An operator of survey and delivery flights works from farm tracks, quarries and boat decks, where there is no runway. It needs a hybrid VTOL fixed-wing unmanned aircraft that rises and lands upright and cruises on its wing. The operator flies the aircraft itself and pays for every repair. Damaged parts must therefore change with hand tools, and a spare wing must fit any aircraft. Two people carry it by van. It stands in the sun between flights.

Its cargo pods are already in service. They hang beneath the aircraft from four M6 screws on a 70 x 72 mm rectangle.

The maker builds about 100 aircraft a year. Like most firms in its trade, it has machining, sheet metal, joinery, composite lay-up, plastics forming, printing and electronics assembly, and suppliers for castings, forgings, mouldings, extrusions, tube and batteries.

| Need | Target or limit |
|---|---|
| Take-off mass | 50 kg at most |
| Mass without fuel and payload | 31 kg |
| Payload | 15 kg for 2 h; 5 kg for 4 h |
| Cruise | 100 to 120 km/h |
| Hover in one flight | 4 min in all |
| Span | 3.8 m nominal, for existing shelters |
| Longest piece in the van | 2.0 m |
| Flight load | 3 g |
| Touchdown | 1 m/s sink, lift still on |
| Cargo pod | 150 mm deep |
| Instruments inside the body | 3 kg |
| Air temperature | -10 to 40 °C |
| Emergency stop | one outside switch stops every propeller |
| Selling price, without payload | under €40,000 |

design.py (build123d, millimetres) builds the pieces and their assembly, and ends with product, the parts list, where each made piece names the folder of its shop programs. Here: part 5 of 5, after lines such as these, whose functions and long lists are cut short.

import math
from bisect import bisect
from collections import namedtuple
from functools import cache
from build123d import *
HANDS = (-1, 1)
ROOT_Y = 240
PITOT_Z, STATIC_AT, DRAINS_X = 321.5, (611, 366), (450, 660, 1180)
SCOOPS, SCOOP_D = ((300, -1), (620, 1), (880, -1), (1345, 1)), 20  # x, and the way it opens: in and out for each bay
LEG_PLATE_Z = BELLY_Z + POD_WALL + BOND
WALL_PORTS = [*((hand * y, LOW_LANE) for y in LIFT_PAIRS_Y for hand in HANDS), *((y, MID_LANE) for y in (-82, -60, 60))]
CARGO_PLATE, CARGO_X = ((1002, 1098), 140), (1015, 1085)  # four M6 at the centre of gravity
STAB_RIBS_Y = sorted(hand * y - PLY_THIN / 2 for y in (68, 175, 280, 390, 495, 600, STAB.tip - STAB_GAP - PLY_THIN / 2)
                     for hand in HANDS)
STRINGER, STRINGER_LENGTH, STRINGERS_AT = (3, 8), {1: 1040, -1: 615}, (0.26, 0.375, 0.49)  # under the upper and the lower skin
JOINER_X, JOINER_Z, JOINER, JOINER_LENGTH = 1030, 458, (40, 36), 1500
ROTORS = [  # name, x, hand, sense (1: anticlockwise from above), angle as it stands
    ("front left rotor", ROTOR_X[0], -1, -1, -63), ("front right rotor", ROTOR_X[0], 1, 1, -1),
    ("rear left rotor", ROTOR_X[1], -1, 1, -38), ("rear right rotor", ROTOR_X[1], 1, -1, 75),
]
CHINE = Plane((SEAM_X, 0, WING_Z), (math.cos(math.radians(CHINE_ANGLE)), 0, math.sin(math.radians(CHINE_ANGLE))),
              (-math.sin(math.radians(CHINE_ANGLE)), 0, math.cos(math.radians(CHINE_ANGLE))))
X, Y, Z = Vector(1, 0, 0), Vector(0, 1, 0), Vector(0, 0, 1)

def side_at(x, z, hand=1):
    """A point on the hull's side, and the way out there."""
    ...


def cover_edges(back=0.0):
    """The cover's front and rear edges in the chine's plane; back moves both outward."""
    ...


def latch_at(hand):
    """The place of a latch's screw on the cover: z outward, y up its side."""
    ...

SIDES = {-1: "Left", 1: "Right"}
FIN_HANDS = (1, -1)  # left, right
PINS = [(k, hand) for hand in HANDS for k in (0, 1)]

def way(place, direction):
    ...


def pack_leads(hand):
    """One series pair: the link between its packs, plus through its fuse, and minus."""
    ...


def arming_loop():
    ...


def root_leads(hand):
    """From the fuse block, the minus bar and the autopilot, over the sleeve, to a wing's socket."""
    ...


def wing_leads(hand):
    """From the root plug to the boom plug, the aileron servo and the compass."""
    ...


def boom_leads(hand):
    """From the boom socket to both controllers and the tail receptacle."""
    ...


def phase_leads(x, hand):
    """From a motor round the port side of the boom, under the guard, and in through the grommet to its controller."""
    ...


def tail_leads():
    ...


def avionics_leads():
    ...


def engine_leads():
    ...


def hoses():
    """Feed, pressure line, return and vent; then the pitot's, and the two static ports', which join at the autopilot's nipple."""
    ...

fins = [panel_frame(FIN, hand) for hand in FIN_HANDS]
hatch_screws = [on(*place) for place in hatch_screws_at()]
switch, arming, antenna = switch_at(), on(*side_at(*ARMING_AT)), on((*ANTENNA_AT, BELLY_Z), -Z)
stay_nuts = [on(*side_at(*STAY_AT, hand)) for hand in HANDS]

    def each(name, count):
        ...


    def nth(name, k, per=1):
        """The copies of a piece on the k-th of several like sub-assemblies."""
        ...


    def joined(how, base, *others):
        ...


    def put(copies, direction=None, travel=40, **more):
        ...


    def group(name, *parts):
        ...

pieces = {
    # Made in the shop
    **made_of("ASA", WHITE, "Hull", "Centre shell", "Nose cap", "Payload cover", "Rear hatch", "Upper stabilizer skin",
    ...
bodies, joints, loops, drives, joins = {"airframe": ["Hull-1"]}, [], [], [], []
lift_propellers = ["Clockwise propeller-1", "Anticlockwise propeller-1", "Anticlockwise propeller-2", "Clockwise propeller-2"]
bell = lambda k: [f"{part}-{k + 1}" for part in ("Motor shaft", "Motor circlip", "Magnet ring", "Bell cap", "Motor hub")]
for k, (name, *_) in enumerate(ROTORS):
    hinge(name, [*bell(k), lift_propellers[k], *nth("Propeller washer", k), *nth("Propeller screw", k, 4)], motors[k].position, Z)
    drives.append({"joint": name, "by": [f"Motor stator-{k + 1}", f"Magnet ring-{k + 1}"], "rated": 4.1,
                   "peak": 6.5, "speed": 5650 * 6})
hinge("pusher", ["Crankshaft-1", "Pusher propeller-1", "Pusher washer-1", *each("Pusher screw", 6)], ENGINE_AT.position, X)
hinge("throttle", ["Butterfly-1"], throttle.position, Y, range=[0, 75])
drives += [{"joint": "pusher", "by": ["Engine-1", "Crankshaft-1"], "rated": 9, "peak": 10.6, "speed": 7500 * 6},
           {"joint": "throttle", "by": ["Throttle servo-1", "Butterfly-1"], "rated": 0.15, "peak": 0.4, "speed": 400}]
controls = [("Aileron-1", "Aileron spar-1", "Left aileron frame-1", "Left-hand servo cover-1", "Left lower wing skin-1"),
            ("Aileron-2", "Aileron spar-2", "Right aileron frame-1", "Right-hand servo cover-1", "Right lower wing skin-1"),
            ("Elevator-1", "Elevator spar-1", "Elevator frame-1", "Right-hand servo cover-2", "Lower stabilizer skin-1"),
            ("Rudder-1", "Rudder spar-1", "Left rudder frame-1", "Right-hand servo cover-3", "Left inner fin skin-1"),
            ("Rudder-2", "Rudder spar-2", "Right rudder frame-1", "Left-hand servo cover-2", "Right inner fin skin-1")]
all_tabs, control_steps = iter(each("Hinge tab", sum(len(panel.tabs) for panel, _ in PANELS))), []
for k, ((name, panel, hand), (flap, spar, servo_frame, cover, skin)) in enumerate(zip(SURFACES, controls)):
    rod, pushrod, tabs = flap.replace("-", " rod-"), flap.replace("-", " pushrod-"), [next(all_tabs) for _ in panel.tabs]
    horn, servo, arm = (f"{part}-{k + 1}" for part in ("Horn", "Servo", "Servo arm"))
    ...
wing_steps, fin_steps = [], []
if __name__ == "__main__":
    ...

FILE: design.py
    for k, hand in enumerate(HANDS):
        side, out, n = SIDES[hand], Y * hand, k + 1
        upper, lower, front, rear = (f"{side} {part}-1" for part in ("upper wing skin", "lower wing skin", "front spar", "rear spar"))
        box_ribs, ribs = ([f"{rib} rib-{n}" for rib in names]
                          for names in (("First bay", "Second bay", "Third bay"), ("Inner", "Middle", "Outer", "Tip")))
        beam, cheeks, caps, boom = f"Boom rib-{n}", nth("Rib cheek", k, 2), nth("Spar cap", k, 2), f"Boom-{n}"
        covers = [f"{side} {level} box cover-1" for level in ("lower", "upper")]
        stringers = [nth(f"{level} stringer", k, len(STRINGERS_AT)) for level in ("Lower", "Upper")]
        lifts = [j for j, rotor in enumerate(ROTORS) if rotor[2] == hand]
        joins += [*(join for spar in (front, rear) for join in joined("glue", spar, beam, *box_ribs, *ribs, *covers, f"Root rib-{n}")),
                  *joined("glue", front, *caps, f"Compass-{n}"),
                  *(join for cover in covers for join in joined("glue", cover, *box_ribs)),
                  *joined("glue", f"Root rib-{n}", *nth("Wing pin", k, 2), f"Root plug-{n}", f"Wing sleeve-{n}", box_ribs[0]),
                  *joined("glue", f"Wing sleeve-{n}", beam, *box_ribs, f"Sleeve stop-{n}"),
                  *(join for skin, cover, bars in zip((lower, upper), covers, stringers)
                    for join in joined("glue", skin, front, rear, beam, *ribs, cover, *bars, f"Root rib-{n}", f"{side} wing tip-1",
                                       f"Wing nose strip-{n}", f"Trailing web-{n}")),
                  *joined("glue", upper, lower, f"Aileron spar-{n}"),
                  *joined("glue", beam, *cheeks, f"Front hard point-{n}", f"Rear hard point-{n}"), [f"Boom plug-{n}", cheeks[0], "glue"],
                  *([nut, plate, "press"] for nut, plate in zip(nth("Boom nut", k, 2), nth("Nut plate", k, 2))),
                  *joined("glue", boom, f"Boom nose-{n}", f"Boom cone-{n}", f"Front saddle-{n}", f"Rear saddle-{n}", f"Boom socket-{n}",
                          *nth("Nut plate", k, 2), *nth("Boom washer", k, 2),
                          *(part for j in lifts for part in nth("Motor plate", j) + nth("Lead guard", j) + nth("Controller nut", j, 4))),
                  *joined("snap", boom, *(f"Boom grommet-{j + 1}" for j in lifts)),
                  *joined("glue", f"Tail socket-{n}", f"Boom cone-{n}", f"Tail receptacle-{n}")]
        wing_steps += [
            group(f"{side} wing",
                  put(f"Root rib-{n}"), put(front, out, 20),
                  *(put(cap, path=[[0, 0, -4 * up], [-20, 0, 0]]) for cap, up in zip(caps, HANDS)),
                  group(f"{side} beam", put(beam), put(cheeks[0], -out, 10), put(cheeks[1], out, 10)), put(f"@{side} beam", X, 40),
                  put([*box_ribs, *ribs, f"Compass-{n}"], X, 40), put(rear, X, 150),
                  *(put(pin, path=[[0, 70 * hand, 0], [80 * aft, 0, 0]]) for pin, aft in zip(nth("Wing pin", k, 2), HANDS)),
                  put(f"Root plug-{n}", out, 50), put(f"Boom plug-{n}", -Z, 70),
                  put(f"Wing sleeve-{n}", -out, 540), put(f"Sleeve stop-{n}", out, 20),
                  put([covers[0], *stringers[0]], -Z, 30), put(lower, -Z, 80),
                  put([controls[k][2], f"Aileron spar-{n}", f"Trailing web-{n}", f"Wing nose strip-{n}", f"{side} wing tip-1"], Z, 80),
                  put([covers[1], *stringers[1]], Z, 30), put(upper, Z, 80),
                  put([f"Front hard point-{n}", f"Rear hard point-{n}"], Z, 80), *control_steps[k],
                  group(f"{side} boom",
                        put(boom),
                        # A rod through the hole beneath centres each nut plate, and its own bolt draws it up while the bond cures
                        *(step for j, aft, travel in ((2 * k + 1, -1, 720), (2 * k + 2, 1, 560)) for step in (
                            group(f"boom nut {j}", put(f"Nut plate-{j}"), put(f"Boom nut-{j}", -Z, 10)),
                            put(f"@boom nut {j}", X * aft, travel))),
                        put(f"Boom socket-{n}", Z),
                        put(nth("Controller nut", lifts[0], 4), -X, 310), put(nth("Controller nut", lifts[1], 4), X, 320),
                        put(f"Motor plate-{lifts[0] + 1}", -X, 100), put(f"Motor plate-{lifts[1] + 1}", X, 110),
                        put(f"Boom nose-{n}", -X), put(f"Boom cone-{n}", X), put(f"Tail socket-{n}", X, 120),
                        put(f"Tail receptacle-{n}", X, 140), put(nth("Boom washer", k, 2), Z, 10),
                        put([f"Front saddle-{n}", f"Rear saddle-{n}"], Z), put([f"Boom grommet-{j + 1}" for j in lifts], -Z, 10),
                        put([f"Controller-{j + 1}" for j in lifts], -Z),
                        put([screw for j in lifts for screw in nth("Controller screw", j, 4)], -Z, 12),
                        *(put([f"Motor base-{j + 1}", f"Motor stator-{j + 1}", f"Motor winding-{j + 1}", *nth("Motor bearing", j, 2),
                               *bell(j)], Z) for j in lifts),
                        put([screw for j in lifts for screw in nth("Motor screw", j, 4)], -Z, 50),
                        put([f"Lead guard-{j + 1}" for j in lifts], -Z, 30)),
                  put(f"@{side} boom", -Z, 120), put([f"Front boom bolt-{n}", f"Rear boom bolt-{n}"], Z, 80)),
            put(f"@{side} wing", out, 530)]

        outer, inner, root, frame = f"{side} outer fin skin-1", f"{side} inner fin skin-1", f"{side} fin root-1", fins[k]
        up, off = way(frame, Y * FIN_HANDS[k]), way(frame, Z)
        sleeves = [f"Front bolt sleeve-{n}", f"Rear bolt sleeve-{n}"]
        joins += [*joined("glue", root, f"Fin tube-{n}", f"Tail tube-{n}", *sleeves),
                  *joined("glue", f"Fin tube-{n}", f"Fin rib-{n}", f"Fin cap-{n}"), [f"Tail plug-{n}", f"Tail tube-{n}", "glue"],
                  *(join for skin in (outer, inner) for join in joined("glue", skin, root, f"Fin rib-{n}", f"Fin cap-{n}")),
                  *joined("glue", outer, inner, f"Rudder spar-{n}")]
        fin_steps += [
            group(f"{side} fin",
                  put(root), put(sleeves, out, 50), put(f"Tail tube-{n}", -X, 150), put(f"Tail plug-{n}", -X), put(f"Fin tube-{n}", up, 60),
                  put(f"Fin rib-{n}", up, 140), put(f"Fin cap-{n}", up),
                  put(outer, off), put(f"Rudder spar-{n}", -off), group(f"{side} fin side", put(inner), put(controls[3 + k][2], off)),
                  put(f"@{side} fin side", -off), *control_steps[3 + k]),
            put(f"@{side} fin", out), put(nth("Stabilizer bolt", k, 2), out, 70)]

    # The pod and the stabilizer
    bulkheads = ["Nose bulkhead-1", "Bay bulkhead-1", "Front tank bulkhead-1", "Rear tank bulkhead-1"]
    stab_skins, stab_ribs = ["Upper stabilizer skin-1", "Lower stabilizer skin-1"], each("Stabilizer rib", len(STAB_RIBS_Y))
    middle = len(stab_ribs) // 2
    strips = {end: [f"{side} {end} seam strip-1" for side in SIDES.values()] for end in ("nose", "rear")}
    hoops, stays = ["Middle cover hoop-1", "Rear cover hoop-1"], [f"{side} engine stay-1" for side in SIDES.values()]
    joins += [
        *joined("glue", "Hull-1", *bulkheads, "Firewall-1", "Front leg plate-1", "Rear leg plate-1", "Leg frame-1", "Cargo plate-1",
                "Cargo frame-1", *each("Sill", 2), *each("Shelf ledge", 2), "Engine deck-1", *each("Stub rib", 2), "Nose cap-1",
                *strips["nose"], *strips["rear"], *each("Stay pad", 2), *each("Static fitting", 2), *each("Air scoop", len(SCOOPS))),
        *joined("glue", "Nose cap-1", *strips["nose"]), *joined("glue", "Centre shell-1", *strips["rear"]),
        *joined("snap", "Hull-1", *each("Well nut", 2)),
        *joined("glue", "Centre shell-1", "Hull-1", *bulkheads[2:], "Firewall-1", *each("Stub rib", 2), *each("Hatch nut", 2)),
        *([f"{end} lock bush-{k + 1}", nth("Pin socket", k, 2)[j], "glue"] for k in (0, 1) for j, end in enumerate(("Front", "Rear"))),
        *(join for rail in each("Rail", 2) for join in joined("glue", rail, *bulkheads, "Front leg plate-1", "Cargo plate-1", "Cargo frame-1")),
        *joined("glue", "Cargo frame-1", "Cargo plate-1", *each("Carry plate", 2)),
        *joined("glue", bulkheads[2], "Front leg plate-1", *each("Wall nut", 4)),
        *joined("snap", bulkheads[2], *each("Wall grommet", len(WALL_PORTS))),
        *joined("glue", "Vapour wall-1", "Shelf-1", *each("Shelf bracket", 2)),
        *(join for k in (0, 1) for join in joined("glue", f"Shelf ledge-{k + 1}", *nth("Ledge nut", k, 2))),
        *joined("glue", "Shelf-1", *each("Shelf bracket", 2)),
        *joined("glue", "Rear leg plate-1", bulkheads[3], "Leg frame-1"),
        *(join for plate in each("Carry plate", 2) for join in joined("glue", plate, *bulkheads[2:], "Centre sleeve-1")),
        *(join for k in (0, 1)
          for join in joined("glue", f"Stub rib-{k + 1}", "Centre sleeve-1", f"Root socket-{k + 1}", *nth("Pin socket", k, 2),
                             *nth("Stub web", k, 2))),
        *(join for k in (0, 1) for join in joined("glue", f"Carry plate-{k + 1}", *nth("Stub web", k, 2))),
        *([f"Stub web-{n}", f"Pin socket-{n}", "glue"] for n in (1, 2, 3, 4)),
        ["Left keeper-1", "Sill-1", "glue"], ["Right keeper-1", "Sill-2", "glue"],
        *joined("glue", "Payload cover-1", "Cover tongue-1", *each("Cover rail", 2), *hoops, *each("Latch plate", 2)),
        *(join for n in (1, 2) for join in (*joined("glue", f"Cover rail-{n}", f"Cover lip-{n}", f"Cover magnet-{n}"),
                                            [f"Sill magnet-{n}", f"Sill-{n}", "glue"], [f"Cover magnet-{n}", f"Sill magnet-{n}", "magnet"])),
        ["Cowl ring-1", "Firewall-1", "glue"],
        ["Pitot fitting-1", "Nose cap-1", "glue"],
        ["Latch insert-1", "Left keeper-1", "press"], ["Latch insert-2", "Right keeper-1", "press"],  # knurled, and melted in
        *joined("glue", "Front leg plate-1", *nth("Leg nut", 0, 2)), *joined("glue", "Rear leg plate-1", *nth("Leg nut", 1, 2)),
        *joined("glue", "Firewall-1", *each("Engine nut", 4), *each("Ignition nut", 2)),
        *joined("glue", "Cargo plate-1", *each("Cargo nut", 4)),
        *joined("glue", "Engine deck-1", "Firewall-1", bulkheads[3], "Leg frame-1", *each("Deck nut", 6)),
        ["Vent grommet-1", "Hull-1", "snap"], ["Filler seal-1", "Centre shell-1", "snap"],
        *joined("snap", "Firewall-1", "Firewall grommet-1", "Loom grommet-1"),
        # The electronic units stick on foam tape, and are peeled off to be changed
        *joined("glue", "Avionics tray-1", "Autopilot-1", "Data radio-1", "Receiver-1"), ["Current sensor-1", "Armed bar-1", "glue"],
        ["Engine control unit-1", "Engine deck-1", "glue"], ["GNSS antenna-1", "Centre shell-1", "glue"],
        # The straps close by hook and loop
        *(join for strap in each("Tank strap", 2) for join in joined("tie", strap, "Tank-1", *each("Rail", 2))),
        *(join for k, level in enumerate(("Lower", "Upper")) for strap in each(f"{level} strap", 2)
          for join in joined("tie", strap, *nth("Lift pack", k, 2), *each("Rail", 2))),
        *joined("tie", "Small strap-1", "Avionics pack-1", *each("Rail", 2)),
        *(join for skin in stab_skins for join in joined("glue", skin, *stab_ribs, "Stabilizer nose strip-1")),
        *(join for tube in each("Stabilizer tube", 2) for join in joined("glue", tube, *stab_ribs[middle - 1:middle + 1])),
        *joined("glue", "Elevator spar-1", *stab_ribs),
        *joined("glue", stab_skins[0], stab_skins[1], "Elevator spar-1"),
        *([f"Stabilizer insert-{j + 1}", f"Stabilizer tube-{k + 1}", "glue"] for j, (k, _) in enumerate(PINS)),
    ]

    # The pod from the keel up, then engine, wings, tail, packs, propellers and covers
    latches = [way(latch_at(hand), Z) for hand in HANDS]
    cover_front = (CHINE.location * Pos((cover_edges()[0] @ 0.5).X, 0, 150)).position
    order = [
        put("Hull-1"),
        group("frame", put(bulkheads[2]), put(each("Rail", 2), path=[[0, 0, 16], [-400, 0, 0]]), put(bulkheads[:2], -Z),
              put("Front leg plate-1", -Z), put(nth("Leg nut", 0, 2), Z, 20),
              put(bulkheads[3], X), put("Rear leg plate-1", X), put(nth("Leg nut", 1, 2), Z, 20), put("Leg frame-1", Z),
              put("Cargo plate-1", -Z), put(each("Cargo nut", 4), Z, 20), put("Cargo frame-1", -Z, 160), put(each("Wall nut", 4), X, 10)),
        put("@frame", Z, 200), put(each("Cargo screw", 4), -Z, 20),
        group("firewall", put("Firewall-1"), put([*each("Engine nut", 4), *each("Ignition nut", 2)], -X, 20),
              put(["Firewall grommet-1", "Loom grommet-1"], X, 15)),
        put("@firewall", Z, 160),
        *(step for k in (0, 1) for step in (
            group(f"leg {k + 1}", put(nth("Landing bow", k)), put(nth("Foot", k, 2), -Z, 20), put(nth("Foot screw", k, 4), Z, 25),
                  put(nth("Foot nut", k, 4), -Z, 20)),
            put(f"@leg {k + 1}", -Z), put(nth("Leg bolt", k, 2), -Z, 30))),
        put("Link antenna-1", -Z, 30), put("Panel nut-1", Z, 25),
        *(put(f"Static fitting-{k + 1}", -side_at(*STATIC_AT, hand)[1], 15) for k, hand in enumerate(HANDS)),
        put(["Vent grommet-1", *each("Air scoop", len(SCOOPS))], -Z, 10),
        *(step for k in (0, 1) for step in (group(f"ledge {k + 1}", put(f"Shelf ledge-{k + 1}"), put(nth("Ledge nut", k, 2), -Z, 10)),
                                            put(f"@ledge {k + 1}", Z, 60))),
        *(step for k, place in enumerate(stay_nuts)
          for step in (put(f"Stay pad-{k + 1}", -way(place, Z), 15), put(f"Well nut-{k + 1}", way(place, Z), 20))),
        put(each("Sill", 2), Z, 120), put(each("Sill magnet", 2), CHINE.z_dir, 10),
        *(step for k, side in enumerate(SIDES.values())
          for step in (put(f"{side} keeper-1", Z), put(f"Latch insert-{k + 1}", latches[k], 15))),
        group("deck", put("Engine deck-1"), put(each("Deck nut", 6), -Z),
              put(["Fuel filter-1", "Fuel pump-1", "Fuel regulator-1", "Engine control unit-1"], Z),
              put(each("Deck screw", 6), Z)),
        put("@deck", Z, 110), *(put(strips[end][k], -Y * hand, 10) for end in strips for k, hand in enumerate(HANDS)),
        # Sleeves, pins, pin sockets and root connectors are bonded on one master gauge, so that any wing fits any pod
        group("carry-through", put("Centre sleeve-1"), *(step for k, hand in enumerate(HANDS) for step in (
            put(f"Carry plate-{k + 1}", Y * hand, 110), put(nth("Stub web", k, 2), Z), put(f"Stub rib-{k + 1}", Y * hand, 20),
            put(nth("Pin socket", k, 2), Z), put(f"Root socket-{k + 1}", -Y * hand, 30)))),
        put("@carry-through", Z, 120),
        group("top", put("Centre shell-1"), put(each("Hatch nut", 2), -Z, 80)),
        put("@top", Z, 100),
        put([*each("Front lock bush", 2), *each("Rear lock bush", 2), "GNSS antenna-1", "Filler seal-1"], Z), put("Cowl ring-1", X),
        group("nose", put("Nose cap-1"), put("Pitot fitting-1", X, 20), put("Ignition switch-1", way(switch, Z), 30),
              put("Panel nut-2", -way(switch, Z), 30)),
        put("@nose", Z, 100),
        # The tank goes into the finished pod through the payload bay, and comes out that way
        put("Tank-1", path=[[-200, 0, 0], [0, 0, 3], [-188, 0, 0], [0, 0, 260]]), put(each("Tank strap", 2), in_place="tied"),
        put("Filler neck-1", Z, 100), put("Filler cap-1", Z),
        put(["Arming socket-1", "Arming plug-1"], way(arming, Z), 35), put("Socket nut-1", -way(arming, Z), 30),
        group("shelf", put("Shelf-1"), put("Vapour wall-1", X), put(each("Shelf bracket", 2), Z),
              put("Bus base-1", Z), put(["Plus bar-1", "Armed bar-1", "Minus bar-1"], Z), put("Bus guard-1", Z),
              put(each("Bus screw", 6), Z), put(each("Bus nut", 6), -Z), put("Rotor fuse block-1", Z), put(each("Terminal screw", 2), -Z),
              put([*each("Fuse holder", 2), "Standby converter-1", "Servo regulator-1"], -Z), put(each("Fuse screw", 8), Z),
              put(["Current sensor-1", *each("Damper", 4), *each("Spacer", 4)], Z), put(each("Shelf screw", 8), -Z),
              put(["Avionics tray-1", "Power board-1"], Z),
              put([*each("Tray screw", 4), *each("Board screw", 4)], Z), put(["Autopilot-1", "Data radio-1", "Receiver-1"], Z)),
        put("@shelf", Z, 250), put(nth("Wall screw", 0, 2), path=[[-20, 0, 0], [0, 0, 100]]),
        *(put(f"Wall screw-{k + 3}", path=[[-190, 0, 0], [0, -40 * hand, 0], [0, 0, 150]]) for k, hand in enumerate(HANDS)),
        put(each("Ledge screw", 4), Z, 20),
        put(each("Wall grommet", len(WALL_PORTS)), -X, 12),
        put("Payload floor-1", path=[[0, 0, 6], [-175, 0, 0], [0, 0, 200]]), put("Battery tray-1", Z, 200), put(each("Floor screw", 8), Z, 20),
        put("Ignition unit-1", X), put(each("Ignition screw", 2), X, 20),
        put(each("Isolator", 4), X, 40), put(each("Standoff", 4), X, 60),
        put(["Engine-1", "Crankshaft-1", "Throttle servo-1", "Butterfly-1", *each("Plug cap", 2)], X), put(each("Engine bolt", 4), X, 80),
        put(["Left muffler-1", "Right muffler-1"], Z), put(each("Muffler screw", 4), Z, 60),
        *(step for k, hand in enumerate(HANDS) for step in (
            put(stays[k], path=[[-10, 2 * hand, 0], [0, 40 * hand, 0]]), put(f"Stay screw-{k + 1}", way(stay_nuts[k], Z), 25),
            put(f"Lug screw-{k + 1}", Y * hand, 15))),
        put("Joiner-1", Y, JOINER_LENGTH / 2 + ROOT_Y + 10), *wing_steps,
        put([*each("Front lock screw", 2), *each("Rear lock screw", 2)], Z, 60),
        group("tail",
              put("Stabilizer tube-1"), put(stab_ribs[:middle], -Y, 650), put(stab_ribs[middle:], Y, 650),
              put("Stabilizer tube-2", Y, 1420),
              *(put(nth("Stabilizer insert", k, 2), Y * hand, 30) for k, hand in enumerate(HANDS)),
              put(stab_skins[1], -Z), put(["Elevator frame-1", "Elevator spar-1", "Stabilizer nose strip-1"], Z), put(stab_skins[0], Z),
              *control_steps[2], *fin_steps),
        put("@tail", X, 130), put(each("Cross screw", 2), -Z, 50),
        put("Avionics pack-1", Z, 150), put("Small strap-1", in_place="tied"),
        *(step for k, level in enumerate(("Lower", "Upper"))
          for step in (*(put(pack, Z, 150) for pack in nth("Lift pack", k, 2)), put(each(f"{level} strap", 2), in_place="tied"))),
        put(lift_propellers, Z), put(each("Propeller washer", 4), Z), put(each("Propeller screw", 16), Z),
        put("Pusher propeller-1", X), put("Pusher washer-1", X), put(each("Pusher screw", 6), X, 50),
        put("Rear hatch-1", Z), *(put(f"Hatch screw-{k + 1}", way(place, Z), 12) for k, place in enumerate(hatch_screws)),
        group("cover", put("Payload cover-1"), put("Cover tongue-1", -Z, 30), put(hoops, -Z, 180),
              *(step for n in (1, 2) for step in (put(f"Cover rail-{n}", -CHINE.z_dir, 20),
                                                  put([f"Cover lip-{n}", f"Cover magnet-{n}"], -CHINE.z_dir, 20),
                                                  put(f"Latch plate-{n}", latches[n - 1], 15)))),
        put("@cover", X * 0.8 + Z * 0.6, 160, turn={"at": [round(c, 1) for c in cover_front], "axis": [0, 1, 0], "angle": -12}),
        *(put(f"Latch lever-{k + 1}", latches[k], 20) for k in (0, 1)),
    ]

    def rotors_at(degrees):
        return {name: sense * degrees for name, _, _, sense, _ in ROTORS}

    def controls_at(roll, pitch, yaw):
        return {"left aileron": -20 * roll, "right aileron": 20 * roll, "elevator": -25 * pitch, "left rudder": 25 * yaw,
                "right rudder": -25 * yaw}

    product = {
        "name": "Hybrid VTOL fixed-wing UAV, 3.8 m span",
        "yearly": 100,
        "pieces": pieces, "bodies": bodies, "joins": joins, "joints": joints, "loops": loops, "drives": drives,
        # The centre of gravity must lie within 30 of the rotors' centre; the fuel doesn't move it. That lets the bay take 3 kg
        #   as drawn, and 6 kg with the packs strapped further back, to the floor's slots. The full load hangs from the cargo plate.
        "tools": [{"on": "Cargo plate-1", "at": [sum(CARGO_X) / 2, 0, LEG_PLATE_Z], "payload_kg": 15}],
        "carries": [{"on": ["Payload floor-1"], "newtons": 150}, {"on": ["Cargo plate-1"], "newtons": 150}],
        "balances": True,

        # Lift rail, 44.4 V 28 Ah, 220 A in hover and 500 A at most: four packs in two series pairs, each pair with a 200 A fuse
        #   -> plus bar -> arming plug -> armed bar with the current sensor -> a 100 A fuse for each rotor (55 A in hover, 125 A for
        #   seconds) -> its own 8 mm2 pair through root and boom connectors to its 200 A controller -> three 6 mm2 phases to its motor;
        #   back to the minus bar. The controllers sense the windings and brake electrically: there is no encoder or brake.
        # Avionics rail, 21 V, 64 W on average and 7.5 A at most, from two sources joined by diodes on the power board: its own pack
        #   (108 Wh), and the standby converter on the plus bar. The converter takes over with 40 minutes left in the pack, and either
        #   carries the rail alone; 4 hours take a sixth of the lift packs' charge. Each branch has a fuse of its own:
        #   servo regulator, 8 V 2 x 15 A (12.5 A with all five servos stalled) -> autopilot's servo rail -> grey leads through the root
        #     connectors to the aileron servos, and through boom and tail connectors to the elevator and rudder servos; the same
        #     leads carry the signals of servos and controllers;
        #   5 V, 1.8 of 3 A -> autopilot, and from it the data radio (coax to the link antenna), receiver, GNSS antenna, current sensor
        #     and, by CAN, the compass in each wing's end;
        #   12 V, 2 of 3 A -> engine control unit, and from it the ignition unit (two shielded leads), injector, pickup, head probe
        #     and throttle servo; 12 V, 1.3 of 3 A -> the same unit's pump output. The autopilot commands the throttle by CAN.
        # Stop: one pole of the stop switch turns off both 12 V stages, the other the 5 V of the controllers' isolated inputs, so it
        #   stops engine and rotors. The arming plug is handled only then. The autopilot can stop the engine by pulling RUN low;
        #   a reset leaves it running. The engine is started on the ground with a hand-held starter.
        # Petrol: tank -> pump -> filter -> regulator -> injector, with a return to the tank and a vent through the belly.
        #   The fuel bay is walled off at both ends; it and the payload bay each have a scoop in and a scoop out.
        # Air speed: pitot fitting, and a static fitting in each side -> hoses -> autopilot.
        # Each servo, motor, controller and pack has a plug in its lead, and slack to draw it out; the leads are drawn taut and whole
        "cables": [*(cable for hand in HANDS for cable in pack_leads(hand) + root_leads(hand) + wing_leads(hand) + boom_leads(hand)),
                   *arming_loop(),
                   *(cable for _, x, hand, _, _ in ROTORS for cable in phase_leads(x, hand)), *tail_leads(), *avionics_leads(),
                   *engine_leads(), *hoses()],
        "order": order,
        "show": [{"move": rotors_at(1080), "seconds": 1.5, "steady": True},
                 {"move": {**rotors_at(2160), "pusher": 1080, "throttle": 75}, "seconds": 1.5, "steady": True},
                 {"move": {"pusher": 2160, **controls_at(1, 1, 1)}, "seconds": 1, "steady": True},
                 {"move": {"pusher": 3600, **controls_at(-1, -1, -1)}, "seconds": 1.4, "steady": True},
                 {"move": {"pusher": 4320, "throttle": 30, **controls_at(0, 0, 0)}, "seconds": 0.8, "steady": True}],
        "spec": {"grams": 31000, "size": [2500, 3800, None], "volts": 44.4},
    }
